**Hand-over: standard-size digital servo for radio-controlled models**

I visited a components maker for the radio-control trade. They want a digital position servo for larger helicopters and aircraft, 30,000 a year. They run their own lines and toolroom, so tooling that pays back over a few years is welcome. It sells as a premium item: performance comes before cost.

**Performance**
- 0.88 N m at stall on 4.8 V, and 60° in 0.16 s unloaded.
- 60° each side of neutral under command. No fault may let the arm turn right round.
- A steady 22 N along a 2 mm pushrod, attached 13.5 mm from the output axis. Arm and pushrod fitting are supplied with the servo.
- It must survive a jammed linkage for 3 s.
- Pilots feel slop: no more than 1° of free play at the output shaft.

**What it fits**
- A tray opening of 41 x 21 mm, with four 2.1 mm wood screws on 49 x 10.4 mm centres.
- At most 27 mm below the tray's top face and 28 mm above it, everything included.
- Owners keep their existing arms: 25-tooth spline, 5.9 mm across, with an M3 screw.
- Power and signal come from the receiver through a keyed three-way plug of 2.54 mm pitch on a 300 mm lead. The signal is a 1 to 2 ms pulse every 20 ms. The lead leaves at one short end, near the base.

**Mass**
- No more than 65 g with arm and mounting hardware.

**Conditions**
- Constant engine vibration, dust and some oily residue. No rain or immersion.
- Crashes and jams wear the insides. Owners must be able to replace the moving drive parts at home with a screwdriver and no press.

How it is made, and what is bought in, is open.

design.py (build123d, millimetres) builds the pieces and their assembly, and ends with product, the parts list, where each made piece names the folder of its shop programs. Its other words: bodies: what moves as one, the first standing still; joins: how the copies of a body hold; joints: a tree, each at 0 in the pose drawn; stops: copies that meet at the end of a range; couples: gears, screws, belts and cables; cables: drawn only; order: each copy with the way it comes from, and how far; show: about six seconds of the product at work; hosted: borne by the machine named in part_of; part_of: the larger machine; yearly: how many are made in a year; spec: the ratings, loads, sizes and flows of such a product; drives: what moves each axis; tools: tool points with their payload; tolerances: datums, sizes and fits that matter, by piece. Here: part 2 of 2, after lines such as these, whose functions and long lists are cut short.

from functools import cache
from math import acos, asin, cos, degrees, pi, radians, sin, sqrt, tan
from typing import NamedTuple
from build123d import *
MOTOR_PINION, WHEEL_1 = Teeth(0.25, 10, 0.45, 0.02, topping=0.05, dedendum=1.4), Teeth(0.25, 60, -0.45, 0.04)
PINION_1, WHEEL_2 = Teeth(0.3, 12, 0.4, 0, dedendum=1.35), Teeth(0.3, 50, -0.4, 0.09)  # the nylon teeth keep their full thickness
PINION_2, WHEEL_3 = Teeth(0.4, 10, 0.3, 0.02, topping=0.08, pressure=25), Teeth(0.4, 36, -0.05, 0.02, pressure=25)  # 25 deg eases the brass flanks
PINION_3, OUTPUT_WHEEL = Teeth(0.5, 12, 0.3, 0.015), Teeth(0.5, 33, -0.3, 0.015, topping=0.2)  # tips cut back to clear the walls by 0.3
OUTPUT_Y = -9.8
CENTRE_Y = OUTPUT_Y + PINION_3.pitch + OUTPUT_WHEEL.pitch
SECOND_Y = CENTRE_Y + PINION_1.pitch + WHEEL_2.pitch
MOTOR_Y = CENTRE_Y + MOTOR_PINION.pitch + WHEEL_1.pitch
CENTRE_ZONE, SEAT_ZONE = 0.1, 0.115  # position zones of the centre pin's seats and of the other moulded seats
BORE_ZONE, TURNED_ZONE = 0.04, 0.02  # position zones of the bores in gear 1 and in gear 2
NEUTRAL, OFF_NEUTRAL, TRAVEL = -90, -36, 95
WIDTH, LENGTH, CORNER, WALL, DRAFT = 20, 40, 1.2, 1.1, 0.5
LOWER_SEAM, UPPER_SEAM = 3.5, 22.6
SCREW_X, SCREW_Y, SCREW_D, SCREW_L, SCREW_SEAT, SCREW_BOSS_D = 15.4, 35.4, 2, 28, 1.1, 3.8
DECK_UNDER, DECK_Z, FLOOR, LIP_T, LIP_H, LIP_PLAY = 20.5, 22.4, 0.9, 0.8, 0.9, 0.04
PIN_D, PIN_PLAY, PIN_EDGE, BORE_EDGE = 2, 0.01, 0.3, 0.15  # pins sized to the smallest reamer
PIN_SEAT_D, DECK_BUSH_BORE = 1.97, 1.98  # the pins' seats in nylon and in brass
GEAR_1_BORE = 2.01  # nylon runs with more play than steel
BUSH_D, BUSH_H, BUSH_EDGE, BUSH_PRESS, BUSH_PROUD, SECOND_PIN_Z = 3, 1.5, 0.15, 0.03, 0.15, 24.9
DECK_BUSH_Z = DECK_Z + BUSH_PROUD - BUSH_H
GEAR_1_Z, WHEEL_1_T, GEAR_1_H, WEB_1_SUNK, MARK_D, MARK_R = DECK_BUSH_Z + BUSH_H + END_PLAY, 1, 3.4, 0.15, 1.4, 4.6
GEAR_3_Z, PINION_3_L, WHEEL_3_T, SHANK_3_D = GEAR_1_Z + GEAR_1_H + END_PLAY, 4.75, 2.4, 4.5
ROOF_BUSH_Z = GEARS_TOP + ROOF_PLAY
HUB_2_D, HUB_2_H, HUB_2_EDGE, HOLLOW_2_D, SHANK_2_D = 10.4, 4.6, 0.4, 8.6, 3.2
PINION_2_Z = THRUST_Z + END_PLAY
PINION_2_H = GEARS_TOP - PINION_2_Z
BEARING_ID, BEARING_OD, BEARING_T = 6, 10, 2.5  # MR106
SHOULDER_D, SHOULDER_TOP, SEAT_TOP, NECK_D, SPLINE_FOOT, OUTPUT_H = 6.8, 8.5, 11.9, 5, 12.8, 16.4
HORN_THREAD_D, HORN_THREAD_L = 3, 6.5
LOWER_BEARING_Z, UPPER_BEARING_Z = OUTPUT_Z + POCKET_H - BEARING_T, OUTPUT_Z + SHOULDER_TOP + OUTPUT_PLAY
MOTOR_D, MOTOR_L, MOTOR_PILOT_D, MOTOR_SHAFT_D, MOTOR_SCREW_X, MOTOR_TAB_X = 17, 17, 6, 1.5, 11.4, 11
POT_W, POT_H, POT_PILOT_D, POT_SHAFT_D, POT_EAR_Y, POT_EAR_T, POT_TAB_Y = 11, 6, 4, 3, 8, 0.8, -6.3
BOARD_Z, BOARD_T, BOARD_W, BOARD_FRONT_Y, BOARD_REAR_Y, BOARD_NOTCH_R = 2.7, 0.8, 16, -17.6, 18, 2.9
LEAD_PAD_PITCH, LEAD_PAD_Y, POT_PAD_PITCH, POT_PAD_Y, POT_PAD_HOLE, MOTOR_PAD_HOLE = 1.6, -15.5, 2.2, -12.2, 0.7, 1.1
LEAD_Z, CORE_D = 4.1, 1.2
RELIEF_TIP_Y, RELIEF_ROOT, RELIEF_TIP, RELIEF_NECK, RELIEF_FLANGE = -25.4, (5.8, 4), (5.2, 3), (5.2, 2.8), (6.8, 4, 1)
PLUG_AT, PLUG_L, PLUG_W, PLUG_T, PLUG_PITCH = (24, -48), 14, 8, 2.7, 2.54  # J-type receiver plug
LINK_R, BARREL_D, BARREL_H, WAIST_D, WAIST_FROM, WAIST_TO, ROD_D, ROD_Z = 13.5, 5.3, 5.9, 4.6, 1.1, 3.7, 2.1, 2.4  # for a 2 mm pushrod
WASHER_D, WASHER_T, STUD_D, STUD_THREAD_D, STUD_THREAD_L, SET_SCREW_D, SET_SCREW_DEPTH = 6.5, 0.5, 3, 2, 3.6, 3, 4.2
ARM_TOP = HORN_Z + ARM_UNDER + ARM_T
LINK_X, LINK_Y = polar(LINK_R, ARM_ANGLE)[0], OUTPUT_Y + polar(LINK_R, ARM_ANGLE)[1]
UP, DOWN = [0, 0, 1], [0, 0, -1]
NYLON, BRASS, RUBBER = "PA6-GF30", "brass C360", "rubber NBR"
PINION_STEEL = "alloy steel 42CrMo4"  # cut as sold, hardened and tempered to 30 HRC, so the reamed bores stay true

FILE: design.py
MOTOR = "coreless DC motor 1717, 4.8 V, 2.1 ohm, 16000 rpm, stall 6.3 mNm at 2.3 A, steady 1.9 mNm, shaft 1.5 with a knurled end 1.0"
POT = "rotary potentiometer 5 kOhm linear, 11 mm, 220 deg"
BEARING = "ball bearing MR106 6x10x2.5"


def copies(name, count=4):
    return [f"{name}-{k + 1}" for k in range(count)]


def male(d, pitch, length, start=0):
    return [{"male": True, "d": d, "pitch": pitch, "from": [0, 0, -start], "to": [0, 0, -length]}]


def hinge(name, y, z, **more):
    return {"name": name, "type": "hinge", "on": "case", "moves": name, "at": [0, y, z], "axis": UP, **more}


def stage(follows, drive, pinion, wheel, between):
    return {"follows": follows, "drive": drive, "ratio": -wheel.count / pinion.count, "between": between}


def placed(d, y, z, zone=SEAT_ZONE):
    return {"at": [d / 2, y, z], "position": zone}


def lead_core(k, finish):
    """One core of the flat lead, from its pad through the relief to the plug."""
    x, (plug_x, plug_y) = k * CORE_D, PLUG_AT
    return {"d": CORE_D, "finish": finish, "through": [
        ["case", [k * LEAD_PAD_PITCH, LEAD_PAD_Y, LEAD_Z], [0, -1, 0]],
        ["case", [x, -LENGTH / 2 + 2, LEAD_Z], [0, -1, 0]],
        ["case", [x, RELIEF_TIP_Y, LEAD_Z], [0, -1, 0]],
        ["case", [1.8 + x, -30.5, 3.8], [0.15, -1, -0.05]],
        ["case", [1.6 + x, -39, 2.8], [-0.1, -1, -0.1]],
        ["case", [1 + x, -51, 1.6], [0, -1, -0.1]],
        ["case", [plug_x / 2, plug_y - 16 + x, CORE_D], [1, 0, 0]],
        ["case", [plug_x - k * PLUG_PITCH, plug_y + 1, PLUG_T / 2], [0, 1, 0]]]}


def pot_wire(k, finish):
    return {"d": 0.6, "finish": finish, "through": [
        ["case", [k * POT_PAD_PITCH, OUTPUT_Y + POT_TAB_Y, DECK_UNDER - POT_H - 0.5], DOWN],
        ["case", [k * POT_PAD_PITCH, POT_PAD_Y, BOARD_Z + BOARD_T], DOWN]]}


product = {
    "name": "Digital RC servo, standard size, coreless motor",
    "yearly": 30000,
    "pieces": {
        "Middle case": {"folder": "middle_case", "material": NYLON, "finish": "#1e1e20 plastic"},
        "Upper case": {"folder": "upper_case", "material": NYLON, "finish": "#1e1e20 plastic"},
        "Bottom cover": {"folder": "bottom_cover", "material": NYLON, "finish": "#1e1e20 plastic"},
        "Label": {"folder": "label", "material": "PET", "finish": "black plastic"},
        "Pin bush": {"folder": "pin_bush", "material": BRASS, "finish": "brass"},
        "Deck bush": {"folder": "deck_bush", "material": BRASS, "finish": "brass"},
        "Centre pin": {"folder": "centre_pin", "material": "bearing steel 100Cr6", "finish": "steel"},
        "Second pin": {"folder": "second_pin", "material": "bearing steel 100Cr6", "finish": "steel"},
        "Motor pinion": {"folder": "motor_pinion", "material": BRASS, "finish": "brass"},
        "First gear": {"folder": "first_gear", "material": NYLON, "finish": "black plastic"},
        "Second wheel": {"folder": "second_wheel", "material": BRASS, "finish": "brass"},
        "Second pinion": {"folder": "second_pinion", "material": PINION_STEEL, "finish": "blackened steel"},
        "Third wheel": {"folder": "third_wheel", "material": BRASS, "finish": "brass"},
        "Third pinion": {"folder": "third_pinion", "material": PINION_STEEL, "finish": "blackened steel"},
        "Output gear": {"folder": "output_gear", "material": "aluminium 7075-T6", "finish": "aluminium",
                        "threads": [{"male": False, "d": HORN_THREAD_D, "pitch": 0.5, "from": [0, 0, OUTPUT_H], "to": [0, 0, OUTPUT_H - HORN_THREAD_L]}]},
        "Stop pin": {"folder": "stop_pin", "material": "bearing steel 100Cr6", "finish": "steel"},
        "Potentiometer key": {"folder": "pot_key", "material": "PA6", "finish": "white plastic"},
        "Board": {"folder": "board", "material": "FR4", "finish": "green plastic"},
        "Board pad": {"folder": "board_pad", "material": "foam", "finish": "black rubber"},
        "Strain relief": {"folder": "strain_relief", "material": RUBBER, "finish": "black rubber"},
        "Horn": {"folder": "horn", "material": NYLON, "finish": "#18181a plastic"},
        "Connector": {"folder": "connector", "material": BRASS, "finish": "nickel"},
        "Grommet": {"folder": "grommet", "material": RUBBER, "finish": "black rubber"},
        "Eyelet": {"folder": "eyelet", "material": "brass C260", "finish": "nickel"},
        "Motor": {"bought": MOTOR, "material": "steel", "finish": "zinc steel", "grams": 20,
                  "threads": [{"male": False, "d": 1.6, "pitch": 0.35, "from": [x * MOTOR_SCREW_X / 2, 0, 0], "to": [x * MOTOR_SCREW_X / 2, 0, -2.6]} for x in (-1, 1)]},
        "Motor rotor": {"bought": MOTOR, "material": "copper", "finish": "copper", "grams": 2},
        "Potentiometer": {"bought": POT, "material": "PBT-GF30", "finish": "black plastic", "grams": 1.2},
        "Potentiometer shaft": {"bought": POT, "material": "brass", "finish": "brass", "grams": 0.6},
        "Bearing inner ring": {"bought": BEARING, "material": "bearing steel 100Cr6", "finish": "steel", "grams": 0.25},
        "Bearing outer ring": {"bought": BEARING, "material": "bearing steel 100Cr6", "finish": "steel", "grams": 0.35},
        "Plug": {"bought": "servo lead 3 x AWG24, 300 mm long, 3.5 A, with keyed J plug 2.54 mm", "material": "PA6", "finish": "black plastic", "grams": 0.7},
        "Case screw": {"bought": "precision pan head tapping screw 2x28, cross recess", "material": "steel", "finish": "zinc steel", "threads": male(SCREW_D, -0.6, SCREW_L, 18)},
        "Mounting screw": {"bought": "washer head tapping screw 2.1x10, cross recess", "material": "steel", "finish": "nickel", "hosted": True, "threads": male(2.1, -0.9, 10)},
        "Horn screw": {"bought": "low pan head screw M3x6, cross recess, with locking patch", "material": "steel", "finish": "blackened steel", "threads": male(HORN_THREAD_D, 0.5, 6)},
        "Motor screw": {"bought": "ISO7045 M1.6x3"},  # set with threadlocker
        "Potentiometer screw": {"bought": "TAPPING 2x6.5"},
        "Washer": {"bought": "plain washer 3.2x6.5x0.5", "material": "steel", "finish": "nickel"},
        "Nut washer": {"bought": "plain washer 2.2x6x1", "material": "steel", "finish": "nickel"},
        "Nut": {"bought": "ISO10511 M2"},
        "Set screw": {"bought": "ISO4026 M3x2.5", "finish": "blackened steel"},  # clamps the model's pushrod
    },
    "bodies": {
        "case": ["Middle case-1"],
        "output": ["Output gear-1", "Stop pin-1", "Bearing outer ring-1", "Bearing inner ring-2", "Potentiometer key-1", "Potentiometer shaft-1", "Horn-1", "Horn screw-1"],
        "third gear": ["Third wheel-1", "Third pinion-1"],
        "second gear": ["Second wheel-1", "Second pinion-1"],
        "first gear": ["First gear-1"],
        "rotor": ["Motor rotor-1", "Motor pinion-1"],
        "swivel": ["Connector-1", "Washer-1", "Nut washer-1", "Nut-1", "Set screw-1"],
    },
    "joins": [
        ["Deck bush-1", "Middle case-1", "press"], ["Centre pin-1", "Deck bush-1", "press"], ["Second pin-1", "Middle case-1", "press"],
        ["Pin bush-1", "Upper case-1", "press"], ["Pin bush-2", "Upper case-1", "press"],
        ["Motor pinion-1", "Motor rotor-1", "press"],  # with retaining compound
        ["Second pinion-1", "Second wheel-1", "press"], ["Third pinion-1", "Third wheel-1", "press"],
        ["Stop pin-1", "Output gear-1", "press"],
        # Each bearing is pressed by its outer ring alone, so the case opens and the gears lift out by hand
        ["Bearing outer ring-1", "Output gear-1", "press"], ["Bearing outer ring-2", "Upper case-1", "press"],
        ["Potentiometer key-1", "Potentiometer shaft-1", "press"],
        ["Motor-1", "Board-1", "solder"],
        ["Label-1", "Upper case-1", "glue"], ["Board pad-1", "Bottom cover-1", "glue"],  # both are self-adhesive
        *[[eyelet, grommet, "press"] for eyelet, grommet in zip(copies("Eyelet"), copies("Grommet"))],
        *[[grommet, "Upper case-1", "snap"] for grommet in copies("Grommet")],
    ],
    "joints": [
        hinge("output", OUTPUT_Y, UPPER_BEARING_Z, range=[-TRAVEL - OFF_NEUTRAL, TRAVEL - OFF_NEUTRAL]),
        hinge("third gear", CENTRE_Y, GEAR_3_Z),
        hinge("second gear", SECOND_Y, PINION_2_Z),
        hinge("first gear", CENTRE_Y, GEAR_1_Z),
        hinge("rotor", MOTOR_Y, DECK_UNDER),
        {"name": "swivel", "type": "hinge", "on": "output", "moves": "swivel", "at": [LINK_X, LINK_Y, ARM_TOP], "axis": UP},
    ],
    "stops": [{"joint": "output", "at": side * TRAVEL - OFF_NEUTRAL, "between": ["Stop pin-1", "Upper case-1"]} for side in (-1, 1)],
    "couples": [
        stage("third gear", "output", PINION_3, OUTPUT_WHEEL, ["Third pinion-1", "Output gear-1"]),
        stage("second gear", "third gear", PINION_2, WHEEL_3, ["Second pinion-1", "Third wheel-1"]),
        stage("first gear", "second gear", PINION_1, WHEEL_2, ["First gear-1", "Second wheel-1"]),
        stage("rotor", "first gear", MOTOR_PINION, WHEEL_1, ["Motor pinion-1", "First gear-1"]),
    ],
    # Through lead and bridge the motor stalls at 2 A: 5.5 mN m x 247.5 x 65% = 0.88 N m. It runs the train at 15500 rpm: 375 deg/s.
    # Steadily it gives 1.9 mN m x 247.5 x 65% = 0.306 N m.
    "drives": [{"joint": "output", "by": ["Motor-1", "Motor rotor-1"], "rated": 0.306, "peak": 0.88, "speed": 375, "brake": False}],
    "tools": [{"on": "Connector-1", "at": [LINK_X, LINK_Y, ARM_TOP + WASHER_T + ROD_Z], "payload_kg": 2.25}],
    # Rails: 4.8 V, 2 A stalled, from the receiver by the red and black cores to J1; 3.3 V, 5 mA, from regulator U2.
    # Command: pulses of 1 to 2 ms by the white core to a capture input of controller U1, which keeps the arm within 60 deg of neutral.
    # Motor: H-bridge Q1 to Q4 (4 A), by its two tabs soldered into the board. Its gate drive is interlocked: both lines high short the winding, a brake.
    # By shunt R10, U1 limits a reversal to 2.6 A, and cuts the drive back after 3 s of stall.
    # Potentiometer: 3.3 V, wiper to the converter of U1, and ground, by three wires. An open wiper reads 0 V, beyond the stops, and U1 brakes.
    # There is no holding brake or stop button.
    "cables": [
        lead_core(-1, "black rubber"), lead_core(0, "#d01820 plastic"), lead_core(1, "white plastic"),
        pot_wire(-1, "black rubber"), pot_wire(0, "yellow plastic"), pot_wire(1, "#d01820 plastic"),
    ],
    "order": [
        {"put": ["Middle case-1"]},
        {"group": "centre pin", "steps": [{"put": ["Deck bush-1"]}, {"put": ["Centre pin-1"], "from": UP, "travel": 4}]},
        {"put": ["@centre pin"], "from": UP, "travel": 10},
        {"put": ["Second pin-1"], "from": UP, "travel": 10},
        {"group": "motor", "steps": [{"put": ["Motor-1", "Motor rotor-1"]}, {"put": ["Motor pinion-1"], "from": UP, "travel": 5}]},
        {"put": ["@motor"], "from": DOWN, "travel": 25},
        {"put": copies("Motor screw", 2), "from": UP, "travel": 15},
        {"put": ["Potentiometer-1", "Potentiometer shaft-1"], "from": DOWN, "travel": 30},
        {"put": ["Potentiometer screw-1"], "from": DOWN, "travel": 20},
        # The lead, with its plug, is threaded through the relief and soldered before these three go in
        {"put": ["Board-1"], "from": DOWN, "travel": 5},
        {"put": ["Strain relief-1"], "from": DOWN, "travel": 6},
        {"put": ["Plug-1"], "from": UP, "travel": 5},
        # The case now stays upright until it is closed. Pins, bores and teeth get a plastic-safe synthetic PTFE grease, 0.1 g in all
        {"put": ["First gear-1"], "from": UP, "travel": 15},
        {"group": "second gear", "steps": [{"put": ["Second wheel-1"]}, {"put": ["Second pinion-1"], "from": UP, "travel": 5}]},
        {"put": ["@second gear"], "from": UP, "travel": 15},
        {"group": "output gear", "steps": [
            {"put": ["Output gear-1"]},
            {"put": ["Stop pin-1"], "from": UP, "travel": 15},
            {"put": ["Potentiometer key-1"], "from": DOWN, "travel": 6},
            {"put": ["Bearing inner ring-1", "Bearing outer ring-1"], "from": DOWN, "travel": 5}]},
        # The potentiometer is set to its middle and the stop pin to mid-travel, so that the key meets the blade
        {"put": ["@output gear"], "from": UP, "travel": 15},
        {"group": "third gear", "steps": [{"put": ["Third wheel-1"]}, {"put": ["Third pinion-1"], "from": DOWN, "travel": 5}]},
        {"put": ["@third gear"], "from": UP, "travel": 18},
        {"group": "upper case", "steps": [
            {"put": ["Upper case-1"]},
            {"put": copies("Pin bush", 2), "from": DOWN, "travel": 15},
            {"put": ["Bearing inner ring-2", "Bearing outer ring-2"], "from": DOWN, "travel": 15}]},
        {"put": ["@upper case"], "from": UP, "travel": 22},
        {"group": "cover", "steps": [{"put": ["Bottom cover-1"]}, {"put": ["Board pad-1"], "from": UP, "travel": 6}]},
        {"put": ["@cover"], "from": DOWN, "travel": 6},
        {"put": copies("Case screw"), "from": DOWN, "travel": 32},
        {"put": ["Label-1"], "from": UP, "travel": 8},
        {"put": copies("Grommet")[:2], "from": [0, -1, 0], "travel": 8},
        {"put": copies("Grommet")[2:], "from": [0, 1, 0], "travel": 8},
        {"put": copies("Eyelet"), "from": DOWN, "travel": 8},
        {"put": copies("Mounting screw"), "from": UP, "travel": 14},
        {"group": "horn", "steps": [
            {"put": ["Horn-1"]},
            {"put": ["Washer-1"], "from": UP, "travel": 4},
            {"put": ["Connector-1"], "from": UP, "travel": 8},
            {"put": ["Nut washer-1"], "from": DOWN, "travel": 5},
            {"put": ["Nut-1"], "from": DOWN, "travel": 5},
            {"put": ["Set screw-1"], "from": UP, "travel": 5}]},
        {"put": ["@horn"], "from": UP, "travel": 8},
        {"put": ["Horn screw-1"], "from": UP, "travel": 14},
    ],
    "show": [{"move": {"output": angle, "swivel": -angle}, "seconds": seconds}
             for angle, seconds in ((-OFF_NEUTRAL, 0.8), (60 - OFF_NEUTRAL, 1.1), (-60 - OFF_NEUTRAL, 1.7), (60 - OFF_NEUTRAL, 1.5), (0, 1.1))],
    # Datums of each case: its seam, the seat of the centre pin's bush, and the seat of the output bearing.
    "tolerances": {
        "Middle case": {
            "datums": [[(WIDTH - WALL) / 2, 0, UPPER_SEAM], [BUSH_D / 2, CENTRE_Y, DECK_BUSH_Z + 1], [BEARING_ID / 2, OUTPUT_Y, LOWER_BEARING_Z + 1]],
            "features": [placed(BEARING_ID, OUTPUT_Y, LOWER_BEARING_Z + 1), placed(BUSH_D, CENTRE_Y, DECK_BUSH_Z + 1, CENTRE_ZONE),
                         placed(PIN_SEAT_D, SECOND_Y, SECOND_PIN_Z + 1), placed(MOTOR_PILOT_D, MOTOR_Y, DECK_UNDER + 1)]},
        "Upper case": {
            "datums": [[(WIDTH - WALL) / 2, 0, UPPER_SEAM], [BUSH_D / 2, CENTRE_Y, ROOF_BUSH_Z + 1], [BEARING_OD / 2, OUTPUT_Y, UPPER_BEARING_Z + 1]],
            "features": [placed(BEARING_OD, OUTPUT_Y, UPPER_BEARING_Z + 1), placed(BUSH_D, CENTRE_Y, ROOF_BUSH_Z + 1, CENTRE_ZONE),
                         placed(BUSH_D, SECOND_Y, ROOF_BUSH_Z + 1)]},
        "First gear": {"features": [placed(GEAR_1_BORE, 0, GEAR_1_H / 2, BORE_ZONE)]},
        "Second wheel": {"features": [placed(SHANK_2_D, 0, HUB_2_H - 1, TURNED_ZONE)]},
        "Second pinion": {"features": [placed(PIN_D, 0, PINION_2_H - 1, TURNED_ZONE)]},
    },
    "part_of": "radio-controlled model",
    "spec": {
        "grams": 62,  # 59 for the pieces and 3 for the cores of the lead
        "volts": 4.8,
        "loads": [{"joint": "output", "newton_metres": 0.88}],
    },
}
